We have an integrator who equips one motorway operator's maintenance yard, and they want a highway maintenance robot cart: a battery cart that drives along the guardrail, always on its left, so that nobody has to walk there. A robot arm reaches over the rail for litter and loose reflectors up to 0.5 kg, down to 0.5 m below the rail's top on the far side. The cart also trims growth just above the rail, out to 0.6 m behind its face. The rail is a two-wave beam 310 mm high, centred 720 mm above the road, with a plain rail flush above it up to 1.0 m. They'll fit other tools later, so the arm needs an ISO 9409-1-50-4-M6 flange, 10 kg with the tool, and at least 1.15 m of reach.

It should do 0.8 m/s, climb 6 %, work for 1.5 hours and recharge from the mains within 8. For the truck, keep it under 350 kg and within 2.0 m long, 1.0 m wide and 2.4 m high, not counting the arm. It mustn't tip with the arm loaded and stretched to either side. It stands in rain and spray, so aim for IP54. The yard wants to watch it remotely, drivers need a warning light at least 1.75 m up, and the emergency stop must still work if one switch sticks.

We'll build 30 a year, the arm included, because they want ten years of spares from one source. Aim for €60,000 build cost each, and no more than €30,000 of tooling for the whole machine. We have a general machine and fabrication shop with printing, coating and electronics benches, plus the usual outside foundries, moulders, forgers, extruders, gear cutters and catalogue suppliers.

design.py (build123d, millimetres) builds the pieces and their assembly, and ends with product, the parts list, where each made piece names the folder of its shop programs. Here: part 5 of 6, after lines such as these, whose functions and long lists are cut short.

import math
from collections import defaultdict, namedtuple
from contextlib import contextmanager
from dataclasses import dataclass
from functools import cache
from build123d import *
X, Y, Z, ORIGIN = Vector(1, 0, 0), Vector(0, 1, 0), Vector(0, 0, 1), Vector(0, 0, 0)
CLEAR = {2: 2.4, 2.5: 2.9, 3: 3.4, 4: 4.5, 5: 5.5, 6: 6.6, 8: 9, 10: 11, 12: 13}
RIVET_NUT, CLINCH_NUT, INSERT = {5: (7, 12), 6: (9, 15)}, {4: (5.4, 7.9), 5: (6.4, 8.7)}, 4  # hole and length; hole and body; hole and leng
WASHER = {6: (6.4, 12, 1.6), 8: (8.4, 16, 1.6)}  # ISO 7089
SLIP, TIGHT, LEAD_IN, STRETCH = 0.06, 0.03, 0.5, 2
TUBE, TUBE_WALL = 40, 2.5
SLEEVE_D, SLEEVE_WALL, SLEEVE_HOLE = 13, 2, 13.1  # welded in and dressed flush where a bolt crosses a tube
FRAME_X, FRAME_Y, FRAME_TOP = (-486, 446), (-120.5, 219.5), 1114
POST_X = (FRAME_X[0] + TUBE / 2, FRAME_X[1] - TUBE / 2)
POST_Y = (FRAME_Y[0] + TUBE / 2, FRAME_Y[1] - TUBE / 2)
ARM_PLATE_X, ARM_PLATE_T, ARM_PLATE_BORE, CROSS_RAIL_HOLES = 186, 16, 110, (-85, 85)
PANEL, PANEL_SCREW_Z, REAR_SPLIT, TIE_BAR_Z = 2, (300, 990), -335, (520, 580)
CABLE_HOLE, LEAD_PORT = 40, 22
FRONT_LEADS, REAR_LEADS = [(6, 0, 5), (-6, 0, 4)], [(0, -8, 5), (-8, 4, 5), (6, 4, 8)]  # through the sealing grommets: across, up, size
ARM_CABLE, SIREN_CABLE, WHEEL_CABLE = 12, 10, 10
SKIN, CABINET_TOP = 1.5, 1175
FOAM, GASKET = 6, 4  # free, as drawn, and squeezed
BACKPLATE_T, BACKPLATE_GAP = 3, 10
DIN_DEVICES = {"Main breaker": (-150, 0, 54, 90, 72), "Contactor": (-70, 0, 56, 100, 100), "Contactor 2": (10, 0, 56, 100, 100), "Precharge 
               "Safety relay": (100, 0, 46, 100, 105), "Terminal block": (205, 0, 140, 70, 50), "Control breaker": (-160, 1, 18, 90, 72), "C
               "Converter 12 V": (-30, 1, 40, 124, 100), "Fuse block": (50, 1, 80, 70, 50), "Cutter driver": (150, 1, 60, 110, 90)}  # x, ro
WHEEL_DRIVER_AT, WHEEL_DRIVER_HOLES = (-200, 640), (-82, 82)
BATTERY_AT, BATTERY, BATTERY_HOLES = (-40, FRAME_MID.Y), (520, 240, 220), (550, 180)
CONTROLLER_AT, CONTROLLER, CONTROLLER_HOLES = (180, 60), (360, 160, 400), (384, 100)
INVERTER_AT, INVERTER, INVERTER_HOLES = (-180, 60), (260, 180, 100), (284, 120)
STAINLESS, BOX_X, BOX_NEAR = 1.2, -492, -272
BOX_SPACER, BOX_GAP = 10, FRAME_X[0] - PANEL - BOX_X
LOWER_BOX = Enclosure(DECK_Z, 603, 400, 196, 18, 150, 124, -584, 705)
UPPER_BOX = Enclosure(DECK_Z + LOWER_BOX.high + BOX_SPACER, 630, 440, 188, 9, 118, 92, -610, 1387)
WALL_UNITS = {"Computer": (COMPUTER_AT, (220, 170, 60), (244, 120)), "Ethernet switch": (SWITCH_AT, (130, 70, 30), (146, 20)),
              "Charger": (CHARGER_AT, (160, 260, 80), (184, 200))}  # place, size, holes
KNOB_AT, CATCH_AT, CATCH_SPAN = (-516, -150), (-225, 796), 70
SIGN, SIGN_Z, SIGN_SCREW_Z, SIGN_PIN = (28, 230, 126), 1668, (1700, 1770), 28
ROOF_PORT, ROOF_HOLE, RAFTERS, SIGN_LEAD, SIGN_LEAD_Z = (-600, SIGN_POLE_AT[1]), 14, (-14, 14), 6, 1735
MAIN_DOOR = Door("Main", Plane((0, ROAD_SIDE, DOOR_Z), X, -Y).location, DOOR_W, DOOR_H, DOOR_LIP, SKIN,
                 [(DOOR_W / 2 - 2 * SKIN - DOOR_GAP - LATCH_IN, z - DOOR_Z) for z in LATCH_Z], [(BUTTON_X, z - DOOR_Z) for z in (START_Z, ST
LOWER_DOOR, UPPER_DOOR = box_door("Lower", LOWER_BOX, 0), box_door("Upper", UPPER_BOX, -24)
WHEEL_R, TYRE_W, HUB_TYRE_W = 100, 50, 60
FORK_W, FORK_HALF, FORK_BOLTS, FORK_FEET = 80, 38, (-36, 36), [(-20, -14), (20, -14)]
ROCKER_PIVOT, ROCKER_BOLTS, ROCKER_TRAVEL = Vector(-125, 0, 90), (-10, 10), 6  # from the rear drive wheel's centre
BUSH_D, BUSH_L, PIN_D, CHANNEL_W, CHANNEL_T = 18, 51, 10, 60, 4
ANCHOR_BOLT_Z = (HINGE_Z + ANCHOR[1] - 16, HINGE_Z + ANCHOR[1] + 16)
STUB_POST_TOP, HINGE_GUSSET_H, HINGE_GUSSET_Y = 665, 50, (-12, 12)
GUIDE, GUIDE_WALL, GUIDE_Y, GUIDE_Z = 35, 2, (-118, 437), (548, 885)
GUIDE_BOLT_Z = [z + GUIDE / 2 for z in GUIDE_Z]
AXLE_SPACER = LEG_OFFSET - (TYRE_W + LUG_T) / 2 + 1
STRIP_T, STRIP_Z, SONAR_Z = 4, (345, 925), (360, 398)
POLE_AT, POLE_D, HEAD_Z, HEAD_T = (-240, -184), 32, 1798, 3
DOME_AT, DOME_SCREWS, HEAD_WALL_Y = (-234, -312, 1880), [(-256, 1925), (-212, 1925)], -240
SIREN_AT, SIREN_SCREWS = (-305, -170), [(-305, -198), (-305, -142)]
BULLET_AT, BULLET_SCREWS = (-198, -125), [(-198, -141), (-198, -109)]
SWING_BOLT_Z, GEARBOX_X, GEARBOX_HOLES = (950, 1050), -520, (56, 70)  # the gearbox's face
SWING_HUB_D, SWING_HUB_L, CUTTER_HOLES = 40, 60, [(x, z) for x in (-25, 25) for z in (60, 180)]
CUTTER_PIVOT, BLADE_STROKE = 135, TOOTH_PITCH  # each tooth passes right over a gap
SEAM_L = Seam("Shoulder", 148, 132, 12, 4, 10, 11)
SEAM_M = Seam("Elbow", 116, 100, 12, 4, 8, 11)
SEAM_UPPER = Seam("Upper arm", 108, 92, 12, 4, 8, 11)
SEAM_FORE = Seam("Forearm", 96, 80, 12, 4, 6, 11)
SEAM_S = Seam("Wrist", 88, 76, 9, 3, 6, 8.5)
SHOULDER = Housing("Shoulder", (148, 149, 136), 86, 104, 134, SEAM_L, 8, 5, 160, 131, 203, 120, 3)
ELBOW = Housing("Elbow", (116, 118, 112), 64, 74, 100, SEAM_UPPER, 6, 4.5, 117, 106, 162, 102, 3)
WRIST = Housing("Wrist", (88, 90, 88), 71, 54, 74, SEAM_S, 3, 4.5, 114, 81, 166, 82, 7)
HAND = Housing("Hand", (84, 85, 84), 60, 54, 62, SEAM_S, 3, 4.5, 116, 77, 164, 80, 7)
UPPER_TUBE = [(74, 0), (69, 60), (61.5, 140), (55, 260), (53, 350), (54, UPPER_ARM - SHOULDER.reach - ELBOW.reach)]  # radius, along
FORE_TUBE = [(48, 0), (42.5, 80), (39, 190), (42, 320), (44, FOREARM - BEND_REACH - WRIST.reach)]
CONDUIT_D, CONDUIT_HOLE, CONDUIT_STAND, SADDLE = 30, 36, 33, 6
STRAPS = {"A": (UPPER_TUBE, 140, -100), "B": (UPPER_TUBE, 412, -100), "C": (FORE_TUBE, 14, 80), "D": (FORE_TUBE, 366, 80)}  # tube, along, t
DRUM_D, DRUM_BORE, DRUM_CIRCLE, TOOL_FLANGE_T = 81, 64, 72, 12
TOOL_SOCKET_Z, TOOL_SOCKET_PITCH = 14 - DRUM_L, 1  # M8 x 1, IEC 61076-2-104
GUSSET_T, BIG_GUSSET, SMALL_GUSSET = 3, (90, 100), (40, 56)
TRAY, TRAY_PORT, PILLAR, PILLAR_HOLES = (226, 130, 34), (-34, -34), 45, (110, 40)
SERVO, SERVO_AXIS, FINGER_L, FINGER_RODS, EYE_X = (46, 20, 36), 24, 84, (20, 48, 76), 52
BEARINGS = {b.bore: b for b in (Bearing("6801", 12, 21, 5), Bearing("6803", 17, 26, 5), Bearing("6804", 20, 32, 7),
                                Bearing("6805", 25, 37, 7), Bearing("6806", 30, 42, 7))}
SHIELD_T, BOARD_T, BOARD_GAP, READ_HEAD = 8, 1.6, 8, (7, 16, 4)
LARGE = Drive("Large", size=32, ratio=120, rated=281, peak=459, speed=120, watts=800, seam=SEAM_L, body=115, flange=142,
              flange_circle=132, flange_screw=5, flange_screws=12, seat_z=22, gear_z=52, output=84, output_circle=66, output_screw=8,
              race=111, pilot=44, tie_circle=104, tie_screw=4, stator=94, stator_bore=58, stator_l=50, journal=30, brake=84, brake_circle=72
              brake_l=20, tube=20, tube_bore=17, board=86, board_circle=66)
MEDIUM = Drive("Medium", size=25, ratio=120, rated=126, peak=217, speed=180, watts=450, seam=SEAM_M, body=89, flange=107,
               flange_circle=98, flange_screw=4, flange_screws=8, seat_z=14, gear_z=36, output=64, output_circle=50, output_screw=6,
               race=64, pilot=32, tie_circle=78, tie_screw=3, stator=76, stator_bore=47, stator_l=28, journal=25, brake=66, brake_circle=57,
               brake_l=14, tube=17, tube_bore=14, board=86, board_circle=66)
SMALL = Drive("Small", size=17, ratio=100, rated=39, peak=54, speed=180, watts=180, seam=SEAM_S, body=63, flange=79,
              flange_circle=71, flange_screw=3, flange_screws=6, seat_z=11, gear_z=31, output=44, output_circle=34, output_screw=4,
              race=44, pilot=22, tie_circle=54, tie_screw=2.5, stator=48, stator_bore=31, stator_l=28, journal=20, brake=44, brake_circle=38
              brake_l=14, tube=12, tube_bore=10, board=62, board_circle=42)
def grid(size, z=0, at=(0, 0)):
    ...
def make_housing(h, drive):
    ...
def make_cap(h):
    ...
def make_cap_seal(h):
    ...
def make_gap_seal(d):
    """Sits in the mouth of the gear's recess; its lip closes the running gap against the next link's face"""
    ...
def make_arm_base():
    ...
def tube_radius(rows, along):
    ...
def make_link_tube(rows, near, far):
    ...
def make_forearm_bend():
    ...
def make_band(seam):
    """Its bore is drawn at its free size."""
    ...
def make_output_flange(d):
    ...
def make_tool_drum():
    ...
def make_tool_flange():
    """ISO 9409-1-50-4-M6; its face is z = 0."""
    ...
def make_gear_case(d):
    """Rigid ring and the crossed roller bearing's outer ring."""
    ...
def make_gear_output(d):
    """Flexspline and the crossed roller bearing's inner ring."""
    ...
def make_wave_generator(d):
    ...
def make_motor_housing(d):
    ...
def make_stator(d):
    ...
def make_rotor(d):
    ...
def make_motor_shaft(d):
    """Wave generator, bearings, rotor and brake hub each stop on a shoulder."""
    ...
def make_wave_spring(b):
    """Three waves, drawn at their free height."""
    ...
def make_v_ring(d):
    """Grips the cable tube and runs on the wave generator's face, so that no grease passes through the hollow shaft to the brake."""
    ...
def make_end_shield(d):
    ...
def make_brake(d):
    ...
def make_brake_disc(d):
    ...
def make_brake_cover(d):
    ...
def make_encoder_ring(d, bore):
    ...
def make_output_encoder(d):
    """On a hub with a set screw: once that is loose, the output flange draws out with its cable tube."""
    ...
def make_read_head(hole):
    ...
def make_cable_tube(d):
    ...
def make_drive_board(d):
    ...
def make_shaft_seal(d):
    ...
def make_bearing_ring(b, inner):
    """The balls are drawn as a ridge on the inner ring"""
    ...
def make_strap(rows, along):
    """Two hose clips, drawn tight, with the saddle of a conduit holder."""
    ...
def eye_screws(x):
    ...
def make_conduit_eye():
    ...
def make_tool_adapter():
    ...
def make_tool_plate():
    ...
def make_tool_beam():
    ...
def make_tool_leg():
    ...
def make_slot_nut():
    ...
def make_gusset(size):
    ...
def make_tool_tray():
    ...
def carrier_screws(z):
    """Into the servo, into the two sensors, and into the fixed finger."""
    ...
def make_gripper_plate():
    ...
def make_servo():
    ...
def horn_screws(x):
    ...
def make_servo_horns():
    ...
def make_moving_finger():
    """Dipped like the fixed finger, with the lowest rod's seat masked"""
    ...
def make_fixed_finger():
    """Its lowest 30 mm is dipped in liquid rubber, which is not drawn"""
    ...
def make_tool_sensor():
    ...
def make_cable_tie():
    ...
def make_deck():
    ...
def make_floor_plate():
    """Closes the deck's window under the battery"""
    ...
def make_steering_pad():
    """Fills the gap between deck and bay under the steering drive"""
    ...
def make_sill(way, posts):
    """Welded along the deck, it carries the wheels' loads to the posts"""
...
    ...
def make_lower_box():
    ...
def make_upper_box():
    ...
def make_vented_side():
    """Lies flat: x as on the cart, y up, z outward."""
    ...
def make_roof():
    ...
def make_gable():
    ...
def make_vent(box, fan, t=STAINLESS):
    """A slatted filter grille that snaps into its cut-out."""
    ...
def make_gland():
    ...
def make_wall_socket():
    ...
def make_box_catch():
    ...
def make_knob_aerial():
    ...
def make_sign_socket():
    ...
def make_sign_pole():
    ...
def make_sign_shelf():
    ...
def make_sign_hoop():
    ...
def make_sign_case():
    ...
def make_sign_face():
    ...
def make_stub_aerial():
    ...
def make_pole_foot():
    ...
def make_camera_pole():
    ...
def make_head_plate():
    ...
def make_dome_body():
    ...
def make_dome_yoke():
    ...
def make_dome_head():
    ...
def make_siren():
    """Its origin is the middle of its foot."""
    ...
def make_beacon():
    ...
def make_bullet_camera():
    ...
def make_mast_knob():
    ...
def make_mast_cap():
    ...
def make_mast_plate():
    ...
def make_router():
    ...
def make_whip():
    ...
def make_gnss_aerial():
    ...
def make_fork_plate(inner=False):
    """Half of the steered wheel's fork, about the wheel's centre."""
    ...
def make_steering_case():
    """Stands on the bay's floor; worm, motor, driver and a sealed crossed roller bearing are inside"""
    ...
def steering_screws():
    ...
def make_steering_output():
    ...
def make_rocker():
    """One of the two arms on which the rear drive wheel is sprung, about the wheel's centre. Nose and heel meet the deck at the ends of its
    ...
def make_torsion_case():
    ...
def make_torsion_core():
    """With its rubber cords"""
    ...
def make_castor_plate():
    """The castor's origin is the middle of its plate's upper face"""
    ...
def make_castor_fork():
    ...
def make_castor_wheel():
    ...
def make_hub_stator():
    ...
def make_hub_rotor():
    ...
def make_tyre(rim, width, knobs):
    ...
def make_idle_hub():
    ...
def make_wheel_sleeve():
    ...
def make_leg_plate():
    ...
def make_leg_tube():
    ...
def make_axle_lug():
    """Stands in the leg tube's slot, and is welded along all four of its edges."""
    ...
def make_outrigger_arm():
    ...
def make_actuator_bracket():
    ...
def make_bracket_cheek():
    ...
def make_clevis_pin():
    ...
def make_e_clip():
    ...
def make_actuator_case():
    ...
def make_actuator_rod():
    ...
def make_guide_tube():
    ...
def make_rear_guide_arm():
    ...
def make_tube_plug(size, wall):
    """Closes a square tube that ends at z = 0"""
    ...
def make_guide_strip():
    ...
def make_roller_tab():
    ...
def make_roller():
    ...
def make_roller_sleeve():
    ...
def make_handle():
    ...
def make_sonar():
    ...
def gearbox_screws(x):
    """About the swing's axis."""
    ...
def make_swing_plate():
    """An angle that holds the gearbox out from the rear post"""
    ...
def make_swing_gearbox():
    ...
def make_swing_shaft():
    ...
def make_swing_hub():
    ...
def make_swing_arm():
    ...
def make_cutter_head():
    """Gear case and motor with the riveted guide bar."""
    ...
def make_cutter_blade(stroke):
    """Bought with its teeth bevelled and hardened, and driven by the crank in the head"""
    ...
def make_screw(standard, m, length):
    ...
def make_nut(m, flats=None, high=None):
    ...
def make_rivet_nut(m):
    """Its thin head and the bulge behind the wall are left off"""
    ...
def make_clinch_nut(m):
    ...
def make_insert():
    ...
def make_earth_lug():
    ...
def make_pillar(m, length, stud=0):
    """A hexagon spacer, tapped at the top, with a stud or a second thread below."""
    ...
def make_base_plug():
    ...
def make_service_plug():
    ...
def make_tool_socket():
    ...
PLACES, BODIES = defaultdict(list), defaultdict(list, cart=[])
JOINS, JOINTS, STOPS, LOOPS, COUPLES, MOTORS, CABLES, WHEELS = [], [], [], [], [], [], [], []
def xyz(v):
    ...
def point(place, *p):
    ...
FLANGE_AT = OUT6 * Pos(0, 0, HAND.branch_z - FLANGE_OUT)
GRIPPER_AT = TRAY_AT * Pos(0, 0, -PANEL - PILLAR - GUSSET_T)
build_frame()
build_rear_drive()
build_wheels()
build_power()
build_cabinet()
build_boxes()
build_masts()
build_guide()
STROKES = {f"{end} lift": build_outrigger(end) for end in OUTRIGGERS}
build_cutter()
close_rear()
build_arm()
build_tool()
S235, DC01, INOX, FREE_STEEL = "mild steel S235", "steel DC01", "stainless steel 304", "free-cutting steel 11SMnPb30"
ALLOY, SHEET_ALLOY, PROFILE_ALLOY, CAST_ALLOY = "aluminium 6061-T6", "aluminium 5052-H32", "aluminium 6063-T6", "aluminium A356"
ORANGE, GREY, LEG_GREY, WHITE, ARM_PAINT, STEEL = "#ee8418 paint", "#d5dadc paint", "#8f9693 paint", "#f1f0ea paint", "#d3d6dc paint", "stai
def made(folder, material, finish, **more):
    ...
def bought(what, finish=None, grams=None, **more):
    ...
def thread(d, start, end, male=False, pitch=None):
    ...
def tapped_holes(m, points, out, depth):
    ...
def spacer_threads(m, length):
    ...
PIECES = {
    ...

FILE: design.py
    "Tool adapter": made("tool_adapter", ALLOY, "#c9807e anodised aluminium"),
    "Tool plate": made("tool_plate", ALLOY, "aluminium"),
    "Tool beam": made("tool_beam", PROFILE_ALLOY, "aluminium"),
    "Tool leg": made("tool_leg", PROFILE_ALLOY, "aluminium"),
    "Corner gusset": made("corner_gusset", SHEET_ALLOY, "aluminium"),
    "Tray gusset": made("tray_gusset", SHEET_ALLOY, "aluminium"),
    "Tool tray": made("tool_tray", SHEET_ALLOY, "aluminium"),
    "Gripper plate": made("gripper_plate", SHEET_ALLOY, "aluminium"),
    "Moving finger": made("moving_finger", SHEET_ALLOY, "aluminium"),
    "Fixed finger": made("fixed_finger", INOX, STEEL),
    "Gripper servo": bought("double-shaft robot servo 24 V 1 A, 2.5 N m", "#c8384c paint", 58, threads=tapped_holes(3, carrier_screws(0)[0], Z, 7)),
    "Servo horns": bought("double-shaft robot servo 24 V 1 A, 2.5 N m", "black plastic", 10, threads=[t for s in (-1, 1) for t in tapped_holes(3, horn_screws(s * (SERVO[0] / 2 + 4.5)), X * s, 4.3)]),
    "Tool sensor": bought("laser distance sensor 24 V 1 W", "#d9b92f plastic", 35, threads=tapped_holes(3, [(0, y, 0) for y in (-6, 6)], Z, 7)),
    "Finger rod": bought("hexagon spacer M3 x 55, female", "aluminium", 3, threads=spacer_threads(3, 55)),
    "Gripper pillar": bought("hexagon spacer M4 x 45, female", "blackened steel", 12, threads=spacer_threads(4, PILLAR)),
    "Board pillar": bought("hexagon spacer M2.5 x 8, male and female", "brass", 1, threads=[thread(2.5, ORIGIN, Z * -5, True), thread(2.5, Z * BOARD_GAP, Z * 2)]),
    "Slot nut": bought("slot nut M6 for slot 8", "zinc steel", 8, threads=[thread(6, ORIGIN, Z * -5)]),
    "Cable tie": bought("cable tie 5 x 200", "black plastic", 1, flexible=True),
    "Service plug": bought("sealed Ethernet service plug with cap", "#35507f plastic", 20),
    "Tool socket": bought("panel socket M8 x 1, 3 poles, 60 V, 4 A", "steel", 6, threads=[thread(8, ORIGIN, Z * -8, True, TOOL_SOCKET_PITCH)]),
    "Base plug": bought("hybrid connector M20, 48 V 30 A, socket with plug", "steel", 160, threads=[thread(20, ORIGIN, Z * -14, True, 1.5)]),
    "Conduit strap A": bought("double hose clip 120 mm with saddle", "stainless steel", 70, flexible=True, threads=tapped_holes(4, [p.position for p in eye_screws(tube_radius(*STRAPS["A"][:2]) + SADDLE)], X, 4.5)),
    "Conduit strap B": bought("double hose clip 110 mm with saddle", "stainless steel", 70, flexible=True, threads=tapped_holes(4, [p.position for p in eye_screws(tube_radius(*STRAPS["B"][:2]) + SADDLE)], X, 4.5)),
    "Conduit strap C": bought("double hose clip 95 mm with saddle", "stainless steel", 70, flexible=True, threads=tapped_holes(4, [p.position for p in eye_screws(tube_radius(*STRAPS["C"][:2]) + SADDLE)], X, 4.5)),
    "Conduit strap D": bought("double hose clip 85 mm with saddle", "stainless steel", 70, flexible=True, threads=tapped_holes(4, [p.position for p in eye_screws(tube_radius(*STRAPS["D"][:2]) + SADDLE)], X, 4.5)),
    "Conduit eye": bought("conduit holder 30 mm", "black plastic", 25),
    "Hub stator": bought("geared hub motor wheel 200 mm, 48 V 350 W, with encoder and brake", "steel", 2000, threads=[t for s in (-1, 1) for t in tapped_holes(8, [(0, s * FORK_HALF, z) for z in FORK_BOLTS], Y * s, 9)]),
    "Hub rotor": bought("geared hub motor wheel 200 mm, 48 V 350 W, with encoder and brake", "#9297a3 paint", 1400),
    "Hub tyre": bought("geared hub motor wheel 200 mm, 48 V 350 W, with encoder and brake", "black rubber", 850),
    "Steering case": bought("slewing worm servo 48 V 60 W, 30 N m, CAN, absolute encoder, bearing for 5 kN and 150 N m", "#8d9298 paint", 2100),
    "Steering output": bought("slewing worm servo 48 V 60 W, 30 N m, CAN, absolute encoder, bearing for 5 kN and 150 N m", "steel", 700, threads=tapped_holes(8, steering_screws(), -Z, 16)),
    "Torsion case": bought("rubber torsion spring element 27 x 76 with feet, 50 N m at 20 degrees", "#35507f paint", 450),
    "Torsion core": bought("rubber torsion spring element 27 x 76 with feet, 50 N m at 20 degrees", "aluminium", 180, threads=[t for s in (-1, 1) for t in tapped_holes(8, [(x, s * FORK_HALF, 0) for x in ROCKER_BOLTS], Y * s, 16)]),
    "Castor plate": bought("swivel castor 175 x 50, elastic tyre, 300 kg", "zinc steel", 500),
    "Castor fork": bought("swivel castor 175 x 50, elastic tyre, 300 kg", "zinc steel", 650),
    "Castor wheel": bought("swivel castor 175 x 50, elastic tyre, 300 kg", "#3c3a3c rubber", 1000),
    "Wheel sleeve": bought("wheel 200 x 50, solid treaded tyre, sealed ball bearings", "steel", 90),
    "Idle hub": bought("wheel 200 x 50, solid treaded tyre, sealed ball bearings", "#9297a3 paint", 450),
    "Idle tyre": bought("wheel 200 x 50, solid treaded tyre, sealed ball bearings", "#3c3a3c rubber", 750),
    "Red roller sleeve": bought("polyurethane guide roller 68 x 70, sealed ball bearings", "steel", 130),
    "Red roller": bought("polyurethane guide roller 68 x 70, sealed ball bearings", "#b53a42 plastic", 280),
    "White roller sleeve": bought("nylon guide roller 68 x 70, sealed ball bearings", "steel", 130),
    "White roller": bought("nylon guide roller 68 x 70, sealed ball bearings", "white plastic", 260),
    "Actuator case": bought("linear actuator 24 V 70 W, 4000 N, holds 8000 N, 100 mm, self-locking lead screw, adjustable end switches", "#b9bbb8 paint", 1100),
    "Actuator rod": bought("linear actuator 24 V 70 W, 4000 N, holds 8000 N, 100 mm, self-locking lead screw, adjustable end switches", "chrome", 300),
    "Swing gearbox": bought("worm gear motor 24 V 60 W, 35 N m, self-locking, end switches", "#8d9298 paint", 2800, threads=tapped_holes(6, gearbox_screws(0), X, 13)),
    "Swing shaft": bought("worm gear motor 24 V 60 W, 35 N m, self-locking, end switches", "steel", 240),
    "Cutter head": bought("hedge trimmer head with brushless motor 48 V 400 W, 750 mm bar", "#35323a paint", 1700, threads=tapped_holes(6, [(x, 0, z) for x, z in CUTTER_HOLES], -Y, 13)),
    "Fixed blade": bought("hedge trimmer head with brushless motor 48 V 400 W, 750 mm bar", "steel", 430),
    "Moving blade": bought("hedge trimmer head with brushless motor 48 V 400 W, 750 mm bar", "steel", 420),
    "Handle": bought("bow handle 16 mm, 337 mm centres, M8", "white paint", 220, threads=tapped_holes(8, [ORIGIN, Z * (GUIDE_Z[1] - GUIDE_Z[0])], -X, 11)),
    "Obstacle sensor": bought("ultrasonic obstacle sensor 24 V 1 W", "#b5b0a8 plastic", 120, threads=tapped_holes(5, [(0, 0, z) for z in SONAR_Z], X, 9)),
    "Battery": bought("LiFePO4 battery 48 V 100 Ah with protection board, thermistor and fuse", "#2a3f66 paint", 45000),
    "Arm controller": bought("arm controller, output 48 V 20 A, two safety inputs", "#d6d8da paint", 12000),
    "Inverter": bought("isolated sine inverter for 48 V, 2 kVA, with output fuse and earth terminal", "aluminium", 4500),
    "Wheel driver": bought("two-channel servo driver 48 V 2 x 20 A, CAN, brake outputs, safe torque off", "black paint", 600),
    "Main breaker": bought("two-pole DC circuit breaker and isolator switch 48 V 100 A", "#c9cbc8 plastic", 330),
    "Contactor": bought("two-pole DC contactor 48 V 100 A, coil 24 V, with mirror contact", "#c9cbc8 plastic", 650),
    "Precharge relay": bought("precharge relay 48 V with 22 ohm resistor and ready contact", "#c9cbc8 plastic", 150),
    "Control breaker": bought("DC circuit breaker 48 V 16 A", "#c9cbc8 plastic", 120),
    "Safety relay": bought("two-channel safety relay 24 V with feedback loop and eight outputs", "#c9cbc8 plastic", 320),
    "Terminal block": bought("fused distribution terminal block 48 V 100 A with minus bar; fuses 50, 40, 15 and 5 A", "#c9cbc8 plastic", 400),
    "Converter 24 V": bought("DC converter 48 V to 24 V 15 A", "#c9cbc8 plastic", 900),
    "Converter 12 V": bought("DC converter 48 V to 12 V 10 A", "#c9cbc8 plastic", 550),
    "Fuse block": bought("fuse terminal block, eight ways, for 24 V and 12 V", "#c9cbc8 plastic", 180),
    "Cutter driver": bought("brushless motor driver 48 V 15 A, CAN, safe torque off", "#c9cbc8 plastic", 350),
    "DIN rail": bought("DIN rail TH35 x 7.5, 460 long", "zinc steel"),
    "Computer": bought("fanless industrial computer 24 V 40 W", "dark grey paint", 2200),
    "Ethernet switch": bought("Ethernet switch 12 V 5 W, eight ports with passive PoE", "dark grey paint", 400),
    "Charger": bought("battery charger, mains to 58 V 15 A, double insulated", "aluminium", 2800),
    "Panel grommet": bought("grommet 40 mm for 2 mm sheet", "black rubber", material="rubber EPDM"),
    "Front lead grommet": bought("sealing grommet 40 mm for two cables", "black rubber", material="rubber EPDM"),
    "Rear lead grommet": bought("sealing grommet 40 mm for three cables", "black rubber", material="rubber EPDM"),
    "Arm cable grommet": bought("sealing grommet 40 mm for 12 mm cable", "black rubber", material="rubber EPDM"),
    "Siren cable grommet": bought("sealing grommet 40 mm for 10 mm cable", "black rubber", material="rubber EPDM"),
    "Blind grommet": bought("blind grommet 40 mm", "black rubber", material="rubber EPDM"),
    "Conduit grommet": bought("sealing grommet 36 mm for 16 mm plate and 30 mm conduit", "black rubber", material="rubber EPDM"),
    "Roof grommet": bought("sealing grommet 14 mm for 1.2 mm sheet and 3 mm cable", "black rubber", material="rubber EPDM"),
    "Mast grommet": bought("grommet 22 mm for 3 mm sheet", "black rubber", material="rubber EPDM"),
    "Tray grommet": bought("grommet 22 mm for 2 mm sheet", "black rubber", material="rubber EPDM"),
    "Bay grommet": bought("grommet 40 mm for 3 mm sheet", "black rubber", material="rubber EPDM"),
    "Backplate spacer": bought("spacer 6.6 x 16 x 10", "aluminium"),
    "Box spacer": bought("spacer 6.6 x 24 x 10", "stainless steel"),
    "Tie spacer": bought("spacer 5.5 x 24 x 4", "stainless steel"),
    "Hinge pin half main": bought("weld-on cabinet hinge 60 mm with opening stop", "stainless steel", material="stainless steel 304"),
    "Latch main": bought("flush cabinet latch with sprung detent, for 1.5 mm sheet", "chrome", 110),
    "Latch tongue main": bought("flush cabinet latch with sprung detent, for 1.5 mm sheet", "zinc steel", 20),
    "Hinge pin half box": bought("weld-on cabinet hinge 60 mm with opening stop", "stainless steel", material="stainless steel 304"),
    "Latch box": bought("flush cabinet latch with sprung detent, for 1.2 mm sheet", "chrome", 110),
    "Latch tongue box": bought("flush cabinet latch with sprung detent, for 1.2 mm sheet", "zinc steel", 20),
    "Hinge socket half": bought("weld-on cabinet hinge 60 mm with opening stop", "stainless steel", material="stainless steel 304"),
    "Start button": bought("lit push button 22 mm, 24 V", "#5fd58a plastic", 40, threads=[thread(22, ORIGIN, Z * -42, True, 1)]),
    "Stop button": bought("emergency stop button 22 mm, two break contacts", "#c9303c plastic", 60, threads=[thread(22, ORIGIN, Z * -42, True, 1)]),
    "Button nut": bought("ring nut M22 x 1", "black plastic", 3, threads=[thread(22, ORIGIN, Z * 5, pitch=1)]),
    "Wheel socket": bought("sealed hybrid bulkhead socket M22 with plug, 48 V 20 A", "black plastic", 70, threads=[thread(22, ORIGIN, Z * -20, True, 1)]),
    "Mains inlet": bought("sealed mains inlet M22 with cap, 10 A", "black plastic", 40, threads=[thread(22, ORIGIN, Z * -20, True, 1)]),
    "Gland": bought("cable gland M16 with bend guard", "black plastic", 10, threads=[thread(16, ORIGIN, Z * -9, True, 1.5)]),
    "Gland nut": bought("lock nut M16 x 1.5", "black plastic", 2, threads=[thread(16, ORIGIN, Z * 5, pitch=1.5)]),
    "Wall socket": bought("sealed round socket M16, spare", "steel", 15, threads=[thread(16, ORIGIN, Z * -9, True, 1.5)]),
    "Box catch": bought("stacking catch, 70 mm centres", "stainless steel", 90, threads=tapped_holes(4, [ORIGIN, Y * CATCH_SPAN], -Z, 8)),
    "Large filter fan": bought("filter fan 150 mm, 24 V 5 W", "#b4c2d6 plastic", 380),
    "Outlet filter": bought("outlet filter 150 mm", "#b4c2d6 plastic", 140),
    "Small filter fan": bought("filter fan 118 mm, 24 V 3 W", "#b4c2d6 plastic", 230),
    "Small outlet filter": bought("outlet filter 118 mm, IP54", "#b4c2d6 plastic", 90),
    "Cabinet filter fan": bought("filter fan 150 mm for 2 mm sheet, IP54, 24 V 8 W, 70 m3/h", "#b4c2d6 plastic", 380),
    "Cabinet outlet filter": bought("outlet filter 150 mm for 2 mm sheet, IP54", "#b4c2d6 plastic", 140),
    "Knob aerial": bought("snap-in remote control aerial", "#3b4068 plastic", 15),
    "Mast knob": bought("knob screw M5 x 10", "black plastic", 6, threads=[thread(5, ORIGIN, Z * -10, True)]),
    "Guide plug": bought("ribbed plug for square tube 35 x 35 x 2", "black plastic", 6),
    "Post plug": bought("ribbed plug for square tube 40 x 40 x 2.5", "black plastic", 8),
    "Stub aerial": bought("tube plug 25 mm with stub aerial", "black plastic", 12),
    "Sign case": bought("LED sign 230 x 126, 12 V 15 W", "#8494a8 paint", 650, threads=tapped_holes(5, [(0, 0, z - SIGN_Z) for z in SIGN_SCREW_Z], Y, 13)),
    "Sign face": bought("LED sign 230 x 126, 12 V 15 W", "#c9c2a4 plastic", 80),
    "Dome body": bought("pan and tilt dome camera 12 V 12 W, with two worm gear motors", "white plastic", 600, threads=tapped_holes(5, [(x - DOME_AT[0], HEAD_WALL_Y - DOME_AT[1], z - DOME_AT[2]) for x, z in DOME_SCREWS], Y, 10)),
    "Dome yoke": bought("pan and tilt dome camera 12 V 12 W, with two worm gear motors", "#1d2732 plastic", 180),
    "Dome head": bought("pan and tilt dome camera 12 V 12 W, with two worm gear motors", "#1d2732 plastic", 220),
    "Siren": bought("siren with beacon 24 V 25 W", "#a83f55 paint", 1500, threads=tapped_holes(5, [(0, y - SIREN_AT[1], 0) for _, y in SIREN_SCREWS], -Z, 10)),
    "Beacon": bought("siren with beacon 24 V 25 W", "#ff4560 plastic", 140),
    "Bullet camera": bought("bullet camera 12 V 5 W", "white plastic", 380, threads=tapped_holes(5, [(0, y - BULLET_AT[1], 0) for _, y in BULLET_SCREWS], -Z, 9)),
    "Router": bought("outdoor cellular router 12 V 6 W with two aerials", "#55596d plastic", 450, threads=tapped_holes(5, [(-12, y, 0) for y in (-30, 30)], -Z, 10)),
    "Whip aerial": bought("outdoor cellular router 12 V 6 W with two aerials", "white plastic", 15),
    "Satellite aerial": bought("satellite positioning aerial", "white plastic", 120, threads=[thread(5, ORIGIN, Z * 10)]),
    "E-clip": bought("DIN6799 8"),
    "Spring pin 5x30": bought("spring pin 5 x 30", "stainless steel", 3),
    "Dowel 4x10": bought("ISO2338 4x10"),
    "Dowel 6x16": bought("ISO2338 6x16"),
    "Nut M5": bought("ISO7040 M5"),
    "Nut M6": bought("ISO7040 M6"),
    "Nut M8": bought("ISO7040 M8"),
    "Nut M12": bought("ISO7040 M12"),
    "Washer M6": bought("ISO7089 M6"),
    "Washer M8": bought("ISO7089 M8"),
    "Rivet nut M5": bought("knurled blind rivet nut M5, thin head", "zinc steel", 2, threads=[thread(5, ORIGIN, Z * -RIVET_NUT[5][1])]),
    "Rivet nut M6": bought("knurled blind rivet nut M6, thin head", "zinc steel", 3, threads=[thread(6, ORIGIN, Z * -RIVET_NUT[6][1])]),
    "Clinch nut M4": bought("CLINCH M4"),
    "Clinch nut M5": bought("CLINCH M5"),
    "Box nut M4": bought("hardened clinch nut M4 for stainless sheet", "stainless steel", material=INOX, threads=[thread(4, Z * -0.9, Z * 2)]),
    "Cap insert": bought("INSERT M3x4"),
    "Earth lug": bought("earth ring terminal M5, serrated, tinned copper", "zinc steel", 3),
    "Bolt M6x12": bought("ISO4017 M6x12"),
    "Bolt M6x16": bought("ISO4017 M6x16"),
    "Bolt M6x20": bought("ISO4017 M6x20"),

    "Bolt M8x16": bought("ISO4017 M8x16"),
    "Bolt M8x20": bought("ISO4017 M8x20"),
    "Bolt M8x70": bought("ISO4017 M8x70"),
    "Bolt M8x90": bought("ISO4017 M8x90"),
    "Bolt M12x100": bought("ISO4017 M12x100"),
    "Bolt M12x200": bought("ISO4017 M12x200"),
    "Button screw M3x6": bought("ISO7380 M3x6"),
    "Button screw M3x8": bought("ISO7380 M3x8"),
    "Button screw M4x6": bought("ISO7380 M4x6"),
    "Button screw M4x8": bought("ISO7380 M4x8"),
    "Button screw M5x10": bought("ISO7380 M5x10"),
    "Button screw M5x14": bought("ISO7380 M5x14"),
    "Button screw M5x16": bought("ISO7380 M5x16"),
    "Button screw M5x20": bought("ISO7380 M5x20"),
    "Button screw M6x8": bought("ISO7380 M6x8"),
    "Button screw M6x12": bought("ISO7380 M6x12"),
    "Button screw M6x14": bought("ISO7380 M6x14"),
    "Button screw M6x20": bought("ISO7380 M6x20"),
    "Button screw M8x12": bought("ISO7380 M8x12"),
    "Button screw M8x14": bought("ISO7380 M8x14"),
    "Button screw M8x20": bought("ISO7380 M8x20"),
    "Button screw M8x60": bought("ISO7380 M8x60"),
    "Cap screw M2x14": bought("ISO4762 M2x14"),
    "Cap screw M2x16": bought("ISO4762 M2x16"),
    "Cap screw M2.5x6": bought("ISO4762 M2.5x6"),
    "Cap screw M2.5x16": bought("ISO4762 M2.5x16"),
    "Cap screw M2.5x30": bought("ISO4762 M2.5x30"),
    "Cap screw M2.5x40": bought("ISO4762 M2.5x40"),
    "Cap screw M3x12": bought("ISO4762 M3x12"),
    "Cap screw M3x16": bought("ISO4762 M3x16"),
    "Cap screw M3x35": bought("ISO4762 M3x35"),
    "Cap screw M3x40": bought("ISO4762 M3x40"),
    "Cap screw M4x16": bought("ISO4762 M4x16"),
    "Cap screw M4x40": bought("ISO4762 M4x40"),
    "Cap screw M4x50": bought("ISO4762 M4x50"),
    "Cap screw M5x22": bought("ISO4762 M5x22"),
    "Cap screw M5x25": bought("ISO4762 M5x25"),
    "Cap screw M5x35": bought("ISO4762 M5x35"),
    "Cap screw M5x50": bought("ISO4762 M5x50"),
    "Cap screw M6x16": bought("ISO4762 M6x16"),
    "Cap screw M6x30": bought("ISO4762 M6x30"),
    "Cap screw M6x50": bought("ISO4762 M6x50"),
    "Cap screw M8x20": bought("ISO4762 M8x20"),
    "Cap screw M8x25": bought("ISO4762 M8x25"),
    "Cap screw M8x30": bought("ISO4762 M8x30"),
    "Cap screw M8x60": bought("ISO4762 M8x60"),
    "Set screw M3x4": bought("ISO4026 M3x4"),
    "Set screw M5x8": bought("ISO4026 M5x8"),
    "Sunk screw M3x10": bought("ISO10642 M3x10"),
    "Sunk screw M4x14": bought("ISO10642 M4x14"),
    "Sunk screw M6x25": bought("ISO10642 M6x25"),
}


def copies(piece, shape):
    return [shape.moved(place) for place in PLACES[piece]]


if __name__ == "__main__":
    assembly = Compound(children=[
        *copies("Deck", make_deck()),  # Deck
        *copies("Rear post", make_post(FRAME_TOP, across_y=SWING_BOLT_Z, panel=True)),  # Rear post
        *copies("Front post", make_post(FRAME_TOP, (*GUIDE_BOLT_Z, *ANCHOR_BOLT_Z), panel=True)),  # Front post
        *copies("Stub post", make_post(STUB_POST_TOP, ANCHOR_BOLT_Z)),  # Stub post
        *copies("Aerial mast", make_aerial_mast()),  # Aerial mast
        *copies("Long rail", make_long_rail()),  # Long rail
        *copies("Cross rail", make_cross_rail()),  # Cross rail
        *copies("Long sill", make_sill(X, POST_X)),  # Long sill
        *copies("Cross sill", make_sill(Y, POST_Y)),  # Cross sill
        *copies("Steering pad", make_steering_pad()),  # Steering pad
        *copies("Hinge gusset", make_hinge_gusset()),  # Hinge gusset
        *copies("Floor plate", make_floor_plate()),  # Floor plate
        *copies("Hinge bush", make_sleeve(PIN_D + 0.2, BUSH_D, BUSH_L, LEAD_IN)),  # Hinge bush
        *copies("Frame sleeve", make_sleeve(SLEEVE_D - 2 * SLEEVE_WALL, SLEEVE_D, TUBE)),  # Frame sleeve
        *copies("Guide sleeve", make_sleeve(SLEEVE_D - 2 * SLEEVE_WALL, SLEEVE_D, GUIDE)),  # Guide sleeve
        *copies("Mast cap", make_mast_cap()),  # Mast cap
        *copies("Tie bar", make_tie_bar()),  # Tie bar
        *copies("Arm plate", make_arm_plate()),  # Arm plate
        *copies("Shelf", make_shelf()),  # Shelf
        *copies("Top panel", make_top_panel()),  # Top panel
        *copies("End panel", make_end_panel()),  # End panel
        *copies("Port panel", make_port_panel()),  # Port panel
        *copies("Rear panel", make_rear_panel()),  # Rear panel
        *copies("Cover", make_cover()),  # Cover
        *copies("Cover back", make_cover_back()),  # Cover back
        *copies("Bay", make_bay()),  # Bay
        *copies("Pole bracket", make_pole_bracket()),  # Pole bracket
        *copies("Main door", make_door_leaf(MAIN_DOOR)),  # Main door
        *copies("Lower door", make_door_leaf(LOWER_DOOR)),  # Lower door
        *copies("Lower box", make_lower_box()),  # Lower box
        *copies("Upper door", make_door_leaf(UPPER_DOOR)),  # Upper door
        *copies("Upper box", make_upper_box()),  # Upper box
        *copies("Main gasket", make_gasket(MAIN_DOOR)),  # Main gasket
        *copies("Lower gasket", make_gasket(LOWER_DOOR)),  # Lower gasket
        *copies("Upper gasket", make_gasket(UPPER_DOOR)),  # Upper gasket
        *copies("Port gasket", make_sleeve(CABLE_HOLE + 8, CABLE_HOLE + 32, FOAM)),  # Port gasket
        *copies("Keeper", make_keeper()),  # Keeper
        *copies("Backplate", make_backplate()),  # Backplate
        *copies("Vented side", make_vented_side()),  # Vented side
        *copies("Gable", make_gable()),  # Gable
        *copies("Roof", make_roof()),  # Roof
        *copies("Sign socket", make_sign_socket()),  # Sign socket
        *copies("Sign pole", make_sign_pole()),  # Sign pole
        *copies("Sign shelf", make_sign_shelf()),  # Sign shelf
        *copies("Sign hoop", make_sign_hoop()),  # Sign hoop
        *copies("Pole foot", make_pole_foot()),  # Pole foot
        *copies("Camera pole", make_camera_pole()),  # Camera pole
        *copies("Head plate", make_head_plate()),  # Head plate
        *copies("Mast plate", make_mast_plate()),  # Mast plate
        *copies("Fork plate", make_fork_plate()),  # Fork plate
        *copies("Inner fork plate", make_fork_plate(inner=True)),  # Inner fork plate
        *copies("Rocker", make_rocker()),  # Rocker
        *copies("Leg plate", make_leg_plate()),  # Leg plate
        *copies("Leg tube", make_leg_tube()),  # Leg tube
        *copies("Axle lug", make_axle_lug()),  # Axle lug
        *copies("Axle spacer", make_sleeve(12.5, 22, AXLE_SPACER, LEAD_IN)),  # Axle spacer
        *copies("Outrigger arm", make_outrigger_arm()),  # Outrigger arm
        *copies("Actuator bracket", make_actuator_bracket()),  # Actuator bracket
        *copies("Bracket cheek", make_bracket_cheek()),  # Bracket cheek
        *copies("Clevis pin", make_clevis_pin()),  # Clevis pin
        *copies("Guide tube", make_guide_tube()),  # Guide tube
        *copies("Guide strip", make_guide_strip()),  # Guide strip
        *copies("Roller tab", make_roller_tab()),  # Roller tab
        *copies("Rear roller tab", make_roller_tab()),  # Rear roller tab
        *copies("Rear guide arm", make_rear_guide_arm()),  # Rear guide arm
        *copies("Swing plate", make_swing_plate()),  # Swing plate
        *copies("Swing hub", make_swing_hub()),  # Swing hub
        *copies("Swing arm", make_swing_arm()),  # Swing arm
        *copies("Arm base", make_arm_base()),  # Arm base
        *copies("Shoulder housing", make_housing(SHOULDER, LARGE)),  # Shoulder housing
        *copies("Shoulder cap", make_cap(SHOULDER)),  # Shoulder cap
        *copies("Shoulder cap seal", make_cap_seal(SHOULDER)),  # Shoulder cap seal
        *copies("Elbow housing", make_housing(ELBOW, MEDIUM)),  # Elbow housing
        *copies("Elbow cap", make_cap(ELBOW)),  # Elbow cap
        *copies("Elbow cap seal", make_cap_seal(ELBOW)),  # Elbow cap seal
        *copies("Wrist housing", make_housing(WRIST, SMALL)),  # Wrist housing
        *copies("Wrist cap", make_cap(WRIST)),  # Wrist cap
        *copies("Wrist cap seal", make_cap_seal(WRIST)),  # Wrist cap seal
        *copies("Hand housing", make_housing(HAND, SMALL)),  # Hand housing
        *copies("Hand cap", make_cap(HAND)),  # Hand cap
        *copies("Hand cap seal", make_cap_seal(HAND)),  # Hand cap seal
        *copies("Upper arm tube", make_link_tube(UPPER_TUBE, SEAM_L, SEAM_UPPER)),  # Upper arm tube
        *copies("Forearm tube", make_link_tube(FORE_TUBE, SEAM_FORE, SEAM_S)),  # Forearm tube
        *copies("Forearm bend", make_forearm_bend()),  # Forearm bend
        *copies("Shoulder band", make_band(SEAM_L)),  # Shoulder band
        *copies("Elbow band", make_band(SEAM_M)),  # Elbow band
        *copies("Upper arm band", make_band(SEAM_UPPER)),  # Upper arm band
        *copies("Forearm band", make_band(SEAM_FORE)),  # Forearm band
        *copies("Wrist band", make_band(SEAM_S)),  # Wrist band
        *copies("Flange band", make_sleeve(DRUM_D - 1 - STRETCH, HAND.barrel[0], SEAM_S.band - 1)),  # Flange band
        *copies("Large output flange", make_output_flange(LARGE)),  # Large output flange
        *copies("Large motor housing", make_motor_housing(LARGE)),  # Large motor housing
        *copies("Large motor shaft", make_motor_shaft(LARGE)),  # Large motor shaft
        *copies("Large end shield", make_end_shield(LARGE)),  # Large end shield
        *copies("Large brake cover", make_brake_cover(LARGE)),  # Large brake cover
        *copies("Large cable tube", make_cable_tube(LARGE)),  # Large cable tube
        *copies("Large gear case", make_gear_case(LARGE)),  # Large gear case
        *copies("Large flexspline", make_gear_output(LARGE)),  # Large flexspline
        *copies("Large wave generator", make_wave_generator(LARGE)),  # Large wave generator
        *copies("Large stator", make_stator(LARGE)),  # Large stator
        *copies("Large rotor", make_rotor(LARGE)),  # Large rotor
        *copies("Large brake", make_brake(LARGE)),  # Large brake
        *copies("Large brake disc", make_brake_disc(LARGE)),  # Large brake disc
        *copies("Large motor encoder", make_encoder_ring(LARGE, LARGE.hub_seat)),  # Large motor encoder
        *copies("Large output encoder", make_output_encoder(LARGE)),  # Large output encoder
        *copies("Large cable bush", make_sleeve(LARGE.tube_bore, LARGE.tube, LARGE.seam.depth - 2, 0.4)),  # Large cable bush
        *copies("Large shaft seal", make_shaft_seal(LARGE)),  # Large shaft seal
        *copies("Large gap seal", make_gap_seal(LARGE)),  # Large gap seal
        *copies("Large V-ring", make_v_ring(LARGE)),  # Large V-ring
        *copies("Large wave spring", make_wave_spring(BEARINGS[LARGE.journal])),  # Large wave spring
        *copies("Medium output flange", make_output_flange(MEDIUM)),  # Medium output flange
        *copies("Medium motor housing", make_motor_housing(MEDIUM)),  # Medium motor housing
        *copies("Medium motor shaft", make_motor_shaft(MEDIUM)),  # Medium motor shaft
        *copies("Medium end shield", make_end_shield(MEDIUM)),  # Medium end shield
        *copies("Medium brake cover", make_brake_cover(MEDIUM)),  # Medium brake cover
        *copies("Medium cable tube", make_cable_tube(MEDIUM)),  # Medium cable tube
        *copies("Medium gear case", make_gear_case(MEDIUM)),  # Medium gear case
        *copies("Medium flexspline", make_gear_output(MEDIUM)),  # Medium flexspline
        *copies("Medium wave generator", make_wave_generator(MEDIUM)),  # Medium wave generator
        *copies("Medium stator", make_stator(MEDIUM)),  # Medium stator
        *copies("Medium rotor", make_rotor(MEDIUM)),  # Medium rotor
        *copies("Medium brake", make_brake(MEDIUM)),  # Medium brake
        *copies("Medium brake disc", make_brake_disc(MEDIUM)),  # Medium brake disc
        *copies("Medium motor encoder", make_encoder_ring(MEDIUM, MEDIUM.hub_seat)),  # Medium motor encoder
        *copies("Medium output encoder", make_output_encoder(MEDIUM)),  # Medium output encoder
        *copies("Medium cable bush", make_sleeve(MEDIUM.tube_bore, MEDIUM.tube, MEDIUM.seam.depth - 2, 0.4)),  # Medium cable bush
        *copies("Medium shaft seal", make_shaft_seal(MEDIUM)),  # Medium shaft seal
        *copies("Medium gap seal", make_gap_seal(MEDIUM)),  # Medium gap seal
        *copies("Medium V-ring", make_v_ring(MEDIUM)),  # Medium V-ring
        *copies("Medium wave spring", make_wave_spring(BEARINGS[MEDIUM.journal])),  # Medium wave spring
        *copies("Small output flange", make_output_flange(SMALL)),  # Small output flange
        *copies("Small motor housing", make_motor_housing(SMALL)),  # Small motor housing
        *copies("Small motor shaft", make_motor_shaft(SMALL)),  # Small motor shaft
        *copies("Small end shield", make_end_shield(SMALL)),  # Small end shield
        *copies("Small brake cover", make_brake_cover(SMALL)),  # Small brake cover
        *copies("Small cable tube", make_cable_tube(SMALL)),  # Small cable tube
        *copies("Small gear case", make_gear_case(SMALL)),  # Small gear case
        *copies("Small flexspline", make_gear_output(SMALL)),  # Small flexspline
        *copies("Small wave generator", make_wave_generator(SMALL)),  # Small wave generator
        *copies("Small stator", make_stator(SMALL)),  # Small stator
        *copies("Small rotor", make_rotor(SMALL)),  # Small rotor
        *copies("Small brake", make_brake(SMALL)),  # Small brake
        *copies("Small brake disc", make_brake_disc(SMALL)),  # Small brake disc
        *copies("Small motor encoder", make_encoder_ring(SMALL, SMALL.hub_seat)),  # Small motor encoder
        *copies("Small output encoder", make_output_encoder(SMALL)),  # Small output encoder
        *copies("Small cable bush", make_sleeve(SMALL.tube_bore, SMALL.tube, SMALL.seam.depth - 2, 0.4)),  # Small cable bush
        *copies("Small shaft seal", make_shaft_seal(SMALL)),  # Small shaft seal
        *copies("Small gap seal", make_gap_seal(SMALL)),  # Small gap seal
        *copies("Small V-ring", make_v_ring(SMALL)),  # Small V-ring
        *copies("Small wave spring", make_wave_spring(BEARINGS[SMALL.journal])),  # Small wave spring
        *copies("Lead bush", make_sleeve(LARGE.lead + 0.3, LARGE.lead_hole - SLIP, SHIELD_T + 2)),  # Lead bush
        *copies("Thin lead bush", make_sleeve(SMALL.lead + 0.3, SMALL.lead_hole - SLIP, SHIELD_T + 2)),  # Thin lead bush
        *copies("Arm drive board", make_drive_board(LARGE)),  # Arm drive board
        *copies("Wrist drive board", make_drive_board(SMALL)),  # Wrist drive board
        *copies("Cart board", make_cart_board()),  # Cart board
        *copies("Bearing 6801 inner", make_bearing_ring(BEARINGS[12], True)),  # Bearing 6801 inner
        *copies("Bearing 6801 outer", make_bearing_ring(BEARINGS[12], False)),  # Bearing 6801 outer
        *copies("Bearing 6803 inner", make_bearing_ring(BEARINGS[17], True)),  # Bearing 6803 inner
        *copies("Bearing 6803 outer", make_bearing_ring(BEARINGS[17], False)),  # Bearing 6803 outer
        *copies("Bearing 6804 inner", make_bearing_ring(BEARINGS[20], True)),  # Bearing 6804 inner
        *copies("Bearing 6804 outer", make_bearing_ring(BEARINGS[20], False)),  # Bearing 6804 outer
        *copies("Bearing 6805 inner", make_bearing_ring(BEARINGS[25], True)),  # Bearing 6805 inner
        *copies("Bearing 6805 outer", make_bearing_ring(BEARINGS[25], False)),  # Bearing 6805 outer
        *copies("Bearing 6806 inner", make_bearing_ring(BEARINGS[30], True)),  # Bearing 6806 inner
        *copies("Bearing 6806 outer", make_bearing_ring(BEARINGS[30], False)),  # Bearing 6806 outer
        *copies("Motor read head", make_read_head(2)),  # Motor read head
        *copies("Output read head", make_read_head(CLEAR[2])),  # Output read head
        *copies("Tool drum", make_tool_drum()),  # Tool drum
        *copies("Tool flange", make_tool_flange()),  # Tool flange
        *copies("Tool adapter", make_tool_adapter()),  # Tool adapter
        *copies("Tool plate", make_tool_plate()),  # Tool plate
        *copies("Tool beam", make_tool_beam()),  # Tool beam
        *copies("Tool leg", make_tool_leg()),  # Tool leg
        *copies("Corner gusset", make_gusset(BIG_GUSSET)),  # Corner gusset
        *copies("Tray gusset", make_gusset(SMALL_GUSSET)),  # Tray gusset
        *copies("Tool tray", make_tool_tray()),  # Tool tray
        *copies("Gripper plate", make_gripper_plate()),  # Gripper plate
        *copies("Moving finger", make_moving_finger()),  # Moving finger
        *copies("Fixed finger", make_fixed_finger()),  # Fixed finger
        *copies("Gripper servo", make_servo()),  # Gripper servo
        *copies("Servo horns", make_servo_horns()),  # Servo horns
        *copies("Tool sensor", make_tool_sensor()),  # Tool sensor
        *copies("Finger rod", make_pillar(3, 55)),  # Finger rod
        *copies("Gripper pillar", make_pillar(4, PILLAR)),  # Gripper pillar
        *copies("Board pillar", make_pillar(2.5, BOARD_GAP, 5)),  # Board pillar
        *copies("Slot nut", make_slot_nut()),  # Slot nut
        *copies("Cable tie", make_cable_tie()),  # Cable tie
        *copies("Service plug", make_service_plug()),  # Service plug
        *copies("Tool socket", make_tool_socket()),  # Tool socket
        *copies("Base plug", make_base_plug()),  # Base plug
        *copies("Conduit strap A", make_strap(*STRAPS["A"][:2])),  # Conduit strap A
        *copies("Conduit strap B", make_strap(*STRAPS["B"][:2])),  # Conduit strap B
        *copies("Conduit strap C", make_strap(*STRAPS["C"][:2])),  # Conduit strap C
        *copies("Conduit strap D", make_strap(*STRAPS["D"][:2])),  # Conduit strap D
        *copies("Conduit eye", make_conduit_eye()),  # Conduit eye
        *copies("Hub stator", make_hub_stator()),  # Hub stator
        *copies("Hub rotor", make_hub_rotor()),  # Hub rotor
        *copies("Hub tyre", make_tyre(144, HUB_TYRE_W, 0)),  # Hub tyre
        *copies("Steering case", make_steering_case()),  # Steering case
        *copies("Steering output", make_steering_output()),  # Steering output
        *copies("Torsion case", make_torsion_case()),  # Torsion case
        *copies("Torsion core", make_torsion_core()),  # Torsion core
        *copies("Castor plate", make_castor_plate()),  # Castor plate
        *copies("Castor fork", make_castor_fork()),  # Castor fork
        *copies("Castor wheel", make_castor_wheel()),  # Castor wheel
        *copies("Wheel sleeve", make_wheel_sleeve()),  # Wheel sleeve
        *copies("Idle hub", make_idle_hub()),  # Idle hub
        *copies("Idle tyre", make_tyre(132, TYRE_W, 30)),  # Idle tyre
        *copies("Red roller sleeve", make_roller_sleeve()),  # Red roller sleeve
        *copies("Red roller", make_roller()),  # Red roller
        *copies("White roller sleeve", make_roller_sleeve()),  # White roller sleeve
        *copies("White roller", make_roller()),  # White roller
        *copies("Actuator case", make_actuator_case()),  # Actuator case
        *copies("Actuator rod", make_actuator_rod()),  # Actuator rod
        *copies("Swing gearbox", make_swing_gearbox()),  # Swing gearbox
        *copies("Swing shaft", make_swing_shaft()),  # Swing shaft
        *copies("Cutter head", make_cutter_head()),  # Cutter head
        *copies("Fixed blade", make_cutter_blade(0)),  # Fixed blade
        *copies("Moving blade", make_cutter_blade(BLADE_STROKE)),  # Moving blade
        *copies("Handle", make_handle()),  # Handle
        *copies("Obstacle sensor", make_sonar()),  # Obstacle sensor
        *copies("Battery", make_case(BATTERY, grid(BATTERY_HOLES), 8)),  # Battery
        *copies("Arm controller", make_case(CONTROLLER, grid(CONTROLLER_HOLES), 5)),  # Arm controller
        *copies("Inverter", make_case(INVERTER, grid(INVERTER_HOLES), 5)),  # Inverter
        *copies("Wheel driver", make_case((150, 100, 45), [X * x for x in WHEEL_DRIVER_HOLES], 4)),  # Wheel driver
        *copies("Main breaker", make_din_device(*DIN_DEVICES["Main breaker"][2:])),  # Main breaker
        *copies("Contactor", make_din_device(*DIN_DEVICES["Contactor"][2:])),  # Contactor
        *copies("Precharge relay", make_din_device(*DIN_DEVICES["Precharge relay"][2:])),  # Precharge relay
        *copies("Control breaker", make_din_device(*DIN_DEVICES["Control breaker"][2:])),  # Control breaker
        *copies("Safety relay", make_din_device(*DIN_DEVICES["Safety relay"][2:])),  # Safety relay
        *copies("Terminal block", make_din_device(*DIN_DEVICES["Terminal block"][2:])),  # Terminal block
        *copies("Converter 24 V", make_din_device(*DIN_DEVICES["Converter 24 V"][2:])),  # Converter 24 V
        *copies("Converter 12 V", make_din_device(*DIN_DEVICES["Converter 12 V"][2:])),  # Converter 12 V
        *copies("Fuse block", make_din_device(*DIN_DEVICES["Fuse block"][2:])),  # Fuse block
        *copies("Cutter driver", make_din_device(*DIN_DEVICES["Cutter driver"][2:])),  # Cutter driver
        *copies("DIN rail", make_din_rail()),  # DIN rail
        *copies("Computer", make_case(WALL_UNITS["Computer"][1], grid(WALL_UNITS["Computer"][2]), 4)),  # Computer
        *copies("Ethernet switch", make_case(WALL_UNITS["Ethernet switch"][1], grid(WALL_UNITS["Ethernet switch"][2]), 4)),  # Ethernet switch
        *copies("Charger", make_case(WALL_UNITS["Charger"][1], grid(WALL_UNITS["Charger"][2]), 4)),  # Charger
        *copies("Panel grommet", make_grommet(PANEL)),  # Panel grommet
        *copies("Front lead grommet", make_grommet(PANEL, bore=0, leads=FRONT_LEADS)),  # Front lead grommet
        *copies("Rear lead grommet", make_grommet(PANEL, bore=0, leads=REAR_LEADS)),  # Rear lead grommet
        *copies("Arm cable grommet", make_grommet(PANEL, bore=ARM_CABLE)),  # Arm cable grommet
        *copies("Siren cable grommet", make_grommet(PANEL, bore=SIREN_CABLE)),  # Siren cable grommet
        *copies("Blind grommet", make_grommet(PANEL, bore=0)),  # Blind grommet
        *copies("Conduit grommet", make_grommet(ARM_PLATE_T, CONDUIT_HOLE, CONDUIT_D)),  # Conduit grommet
        *copies("Roof grommet", make_grommet(STAINLESS, ROOF_HOLE, bore=3)),  # Roof grommet
        *copies("Mast grommet", make_grommet(HEAD_T, LEAD_PORT)),  # Mast grommet
        *copies("Tray grommet", make_grommet(PANEL, LEAD_PORT)),  # Tray grommet
        *copies("Bay grommet", make_grommet(2 * SKIN)),  # Bay grommet
        *copies("Backplate spacer", make_sleeve(CLEAR[6], 16, BACKPLATE_GAP)),  # Backplate spacer
        *copies("Box spacer", make_sleeve(CLEAR[6], 24, BOX_SPACER)),  # Box spacer
        *copies("Tie spacer", make_sleeve(CLEAR[5], 24, BOX_GAP)),  # Tie spacer
        *copies("Hinge pin half main", make_hinge_half(MAIN_DOOR)),  # Hinge pin half main
        *copies("Latch main", make_latch(SKIN)),  # Latch main
        *copies("Latch tongue main", make_latch_tongue()),  # Latch tongue main
        *copies("Hinge pin half box", make_hinge_half(LOWER_DOOR)),  # Hinge pin half box
        *copies("Latch box", make_latch(STAINLESS)),  # Latch box
        *copies("Latch tongue box", make_latch_tongue()),  # Latch tongue box
        *copies("Hinge socket half", make_hinge_half()),  # Hinge socket half
        *copies("Start button", make_button(22, 12)),  # Start button
        *copies("Stop button", make_button(40, 30)),  # Stop button
        *copies("Button nut", make_nut(22, 27, 5)),  # Button nut
        *copies("Wheel socket", make_bulkhead_socket(50)),  # Wheel socket
        *copies("Mains inlet", make_bulkhead_socket(24)),  # Mains inlet
        *copies("Gland", make_gland()),  # Gland
        *copies("Gland nut", make_nut(16, 22, 5)),  # Gland nut
        *copies("Wall socket", make_wall_socket()),  # Wall socket
        *copies("Box catch", make_box_catch()),  # Box catch
        *copies("Large filter fan", make_vent(LOWER_BOX, True)),  # Large filter fan
        *copies("Outlet filter", make_vent(LOWER_BOX, False)),  # Outlet filter
        *copies("Small filter fan", make_vent(UPPER_BOX, True)),  # Small filter fan
        *copies("Small outlet filter", make_vent(UPPER_BOX, False)),  # Small outlet filter
        *copies("Cabinet filter fan", make_vent(LOWER_BOX, True, PANEL)),  # Cabinet filter fan
        *copies("Cabinet outlet filter", make_vent(LOWER_BOX, False, PANEL)),  # Cabinet outlet filter
        *copies("Knob aerial", make_knob_aerial()),  # Knob aerial
        *copies("Mast knob", make_mast_knob()),  # Mast knob
        *copies("Guide plug", make_tube_plug(GUIDE, GUIDE_WALL)),  # Guide plug
        *copies("Post plug", make_tube_plug(TUBE, TUBE_WALL)),  # Post plug
        *copies("Stub aerial", make_stub_aerial()),  # Stub aerial
        *copies("Sign case", make_sign_case()),  # Sign case
        *copies("Sign face", make_sign_face()),  # Sign face
        *copies("Dome body", make_dome_body()),  # Dome body
        *copies("Dome yoke", make_dome_yoke()),  # Dome yoke
        *copies("Dome head", make_dome_head()),  # Dome head
        *copies("Siren", make_siren()),  # Siren
        *copies("Beacon", make_beacon()),  # Beacon
        *copies("Bullet camera", make_bullet_camera()),  # Bullet camera
        *copies("Router", make_router()),  # Router
        *copies("Whip aerial", make_whip()),  # Whip aerial
        *copies("Satellite aerial", make_gnss_aerial()),  # Satellite aerial
        *copies("E-clip", make_e_clip()),  # E-clip
        *copies("Spring pin 5x30", make_sleeve(3, 5 + 2 * TIGHT, 30, 0.3)),  # Spring pin 5x30
        *copies("Dowel 4x10", make_sleeve(0, 4, 10, 0.4)),  # Dowel 4x10
        *copies("Dowel 6x16", make_sleeve(0, 6, 16, 0.6)),  # Dowel 6x16
        *copies("Nut M5", make_nut(5)),  # Nut M5
        *copies("Nut M6", make_nut(6)),  # Nut M6
        *copies("Nut M8", make_nut(8)),  # Nut M8
        *copies("Nut M12", make_nut(12)),  # Nut M12
        *copies("Washer M6", make_sleeve(*WASHER[6])),  # Washer M6
        *copies("Washer M8", make_sleeve(*WASHER[8])),  # Washer M8
        *copies("Rivet nut M5", make_rivet_nut(5)),  # Rivet nut M5
        *copies("Rivet nut M6", make_rivet_nut(6)),  # Rivet nut M6
        *copies("Clinch nut M4", make_clinch_nut(4)),  # Clinch nut M4
        *copies("Clinch nut M5", make_clinch_nut(5)),  # Clinch nut M5
        *copies("Box nut M4", make_clinch_nut(4)),  # Box nut M4
        *copies("Cap insert", make_insert()),  # Cap insert
        *copies("Earth lug", make_earth_lug()),  # Earth lug
        *copies("Bolt M6x12", make_screw("ISO4017", 6, 12)),  # Bolt M6x12
        *copies("Bolt M6x16", make_screw("ISO4017", 6, 16)),  # Bolt M6x16
        *copies("Bolt M6x20", make_screw("ISO4017", 6, 20)),  # Bolt M6x20
        *copies("Bolt M8x16", make_screw("ISO4017", 8, 16)),  # Bolt M8x16
        *copies("Bolt M8x20", make_screw("ISO4017", 8, 20)),  # Bolt M8x20
        *copies("Bolt M8x70", make_screw("ISO4017", 8, 70)),  # Bolt M8x70
        *copies("Bolt M8x90", make_screw("ISO4017", 8, 90)),  # Bolt M8x90
        *copies("Bolt M12x100", make_screw("ISO4017", 12, 100)),  # Bolt M12x100
        *copies("Bolt M12x200", make_screw("ISO4017", 12, 200)),  # Bolt M12x200
        *copies("Button screw M3x6", make_screw("ISO7380", 3, 6)),  # Button screw M3x6
        *copies("Button screw M3x8", make_screw("ISO7380", 3, 8)),  # Button screw M3x8
        *copies("Button screw M4x6", make_screw("ISO7380", 4, 6)),  # Button screw M4x6
        *copies("Button screw M4x8", make_screw("ISO7380", 4, 8)),  # Button screw M4x8
        *copies("Button screw M5x10", make_screw("ISO7380", 5, 10)),  # Button screw M5x10
        *copies("Button screw M5x14", make_screw("ISO7380", 5, 14)),  # Button screw M5x14
        *copies("Button screw M5x16", make_screw("ISO7380", 5, 16)),  # Button screw M5x16
        *copies("Button screw M5x20", make_screw("ISO7380", 5, 20)),  # Button screw M5x20
        *copies("Button screw M6x8", make_screw("ISO7380", 6, 8)),  # Button screw M6x8
        *copies("Button screw M6x12", make_screw("ISO7380", 6, 12)),  # Button screw M6x12
        *copies("Button screw M6x14", make_screw("ISO7380", 6, 14)),  # Button screw M6x14
        *copies("Button screw M6x20", make_screw("ISO7380", 6, 20)),  # Button screw M6x20
        *copies("Button screw M8x12", make_screw("ISO7380", 8, 12)),  # Button screw M8x12
        *copies("Button screw M8x14", make_screw("ISO7380", 8, 14)),  # Button screw M8x14
        *copies("Button screw M8x20", make_screw("ISO7380", 8, 20)),  # Button screw M8x20
        *copies("Button screw M8x60", make_screw("ISO7380", 8, 60)),  # Button screw M8x60
        *copies("Cap screw M2x14", make_screw("ISO4762", 2, 14)),  # Cap screw M2x14
        *copies("Cap screw M2x16", make_screw("ISO4762", 2, 16)),  # Cap screw M2x16
        *copies("Cap screw M2.5x6", make_screw("ISO4762", 2.5, 6)),  # Cap screw M2.5x6
        *copies("Cap screw M2.5x16", make_screw("ISO4762", 2.5, 16)),  # Cap screw M2.5x16
        *copies("Cap screw M2.5x30", make_screw("ISO4762", 2.5, 30)),  # Cap screw M2.5x30
        *copies("Cap screw M2.5x40", make_screw("ISO4762", 2.5, 40)),  # Cap screw M2.5x40
        *copies("Cap screw M3x12", make_screw("ISO4762", 3, 12)),  # Cap screw M3x12
        *copies("Cap screw M3x16", make_screw("ISO4762", 3, 16)),  # Cap screw M3x16
        *copies("Cap screw M3x35", make_screw("ISO4762", 3, 35)),  # Cap screw M3x35
        *copies("Cap screw M3x40", make_screw("ISO4762", 3, 40)),  # Cap screw M3x40
        *copies("Cap screw M4x16", make_screw("ISO4762", 4, 16)),  # Cap screw M4x16
        *copies("Cap screw M4x40", make_screw("ISO4762", 4, 40)),  # Cap screw M4x40
        *copies("Cap screw M4x50", make_screw("ISO4762", 4, 50)),  # Cap screw M4x50

        *copies("Cap screw M5x22", make_screw("ISO4762", 5, 22)),  # Cap screw M5x22
        *copies("Cap screw M5x25", make_screw("ISO4762", 5, 25)),  # Cap screw M5x25
        *copies("Cap screw M5x35", make_screw("ISO4762", 5, 35)),  # Cap screw M5x35
        *copies("Cap screw M5x50", make_screw("ISO4762", 5, 50)),  # Cap screw M5x50
        *copies("Cap screw M6x16", make_screw("ISO4762", 6, 16)),  # Cap screw M6x16
        *copies("Cap screw M6x30", make_screw("ISO4762", 6, 30)),  # Cap screw M6x30
        *copies("Cap screw M6x50", make_screw("ISO4762", 6, 50)),  # Cap screw M6x50
        *copies("Cap screw M8x20", make_screw("ISO4762", 8, 20)),  # Cap screw M8x20
        *copies("Cap screw M8x25", make_screw("ISO4762", 8, 25)),  # Cap screw M8x25
        *copies("Cap screw M8x30", make_screw("ISO4762", 8, 30)),  # Cap screw M8x30
        *copies("Cap screw M8x60", make_screw("ISO4762", 8, 60)),  # Cap screw M8x60
        *copies("Set screw M3x4", make_screw("ISO4026", 3, 4)),  # Set screw M3x4
        *copies("Set screw M5x8", make_screw("ISO4026", 5, 8)),  # Set screw M5x8
        *copies("Sunk screw M3x10", make_screw("ISO10642", 3, 10)),  # Sunk screw M3x10
        *copies("Sunk screw M4x14", make_screw("ISO10642", 4, 14)),  # Sunk screw M4x14
        *copies("Sunk screw M6x25", make_screw("ISO10642", 6, 25)),  # Sunk screw M6x25
    ])

    product = {
        "name": "Highway maintenance robot cart",
        "yearly": 30,
        "pieces": PIECES,
        "bodies": BODIES,
        "joins": JOINS,
        "joints": JOINTS,
        "stops": STOPS,
        "loops": LOOPS,
        "couples": COUPLES,
        "drives": MOTORS,
        "tools": [{"on": "Tool flange-1", "at": xyz(FLANGE_AT.position), "payload_kg": 10},  # the arm's rating, which includes the tool's 3 kg
                  {"on": "Fixed finger-1", "at": xyz(point(GRIPPER_AT, 0, 13, -SERVO_AXIS - FINGER_RODS[-1])), "payload_kg": 0.5}],  # litter and reflectors, pinched with 13 N
        "rolls": {"along": [1, 0, 0], "wheels": WHEELS},
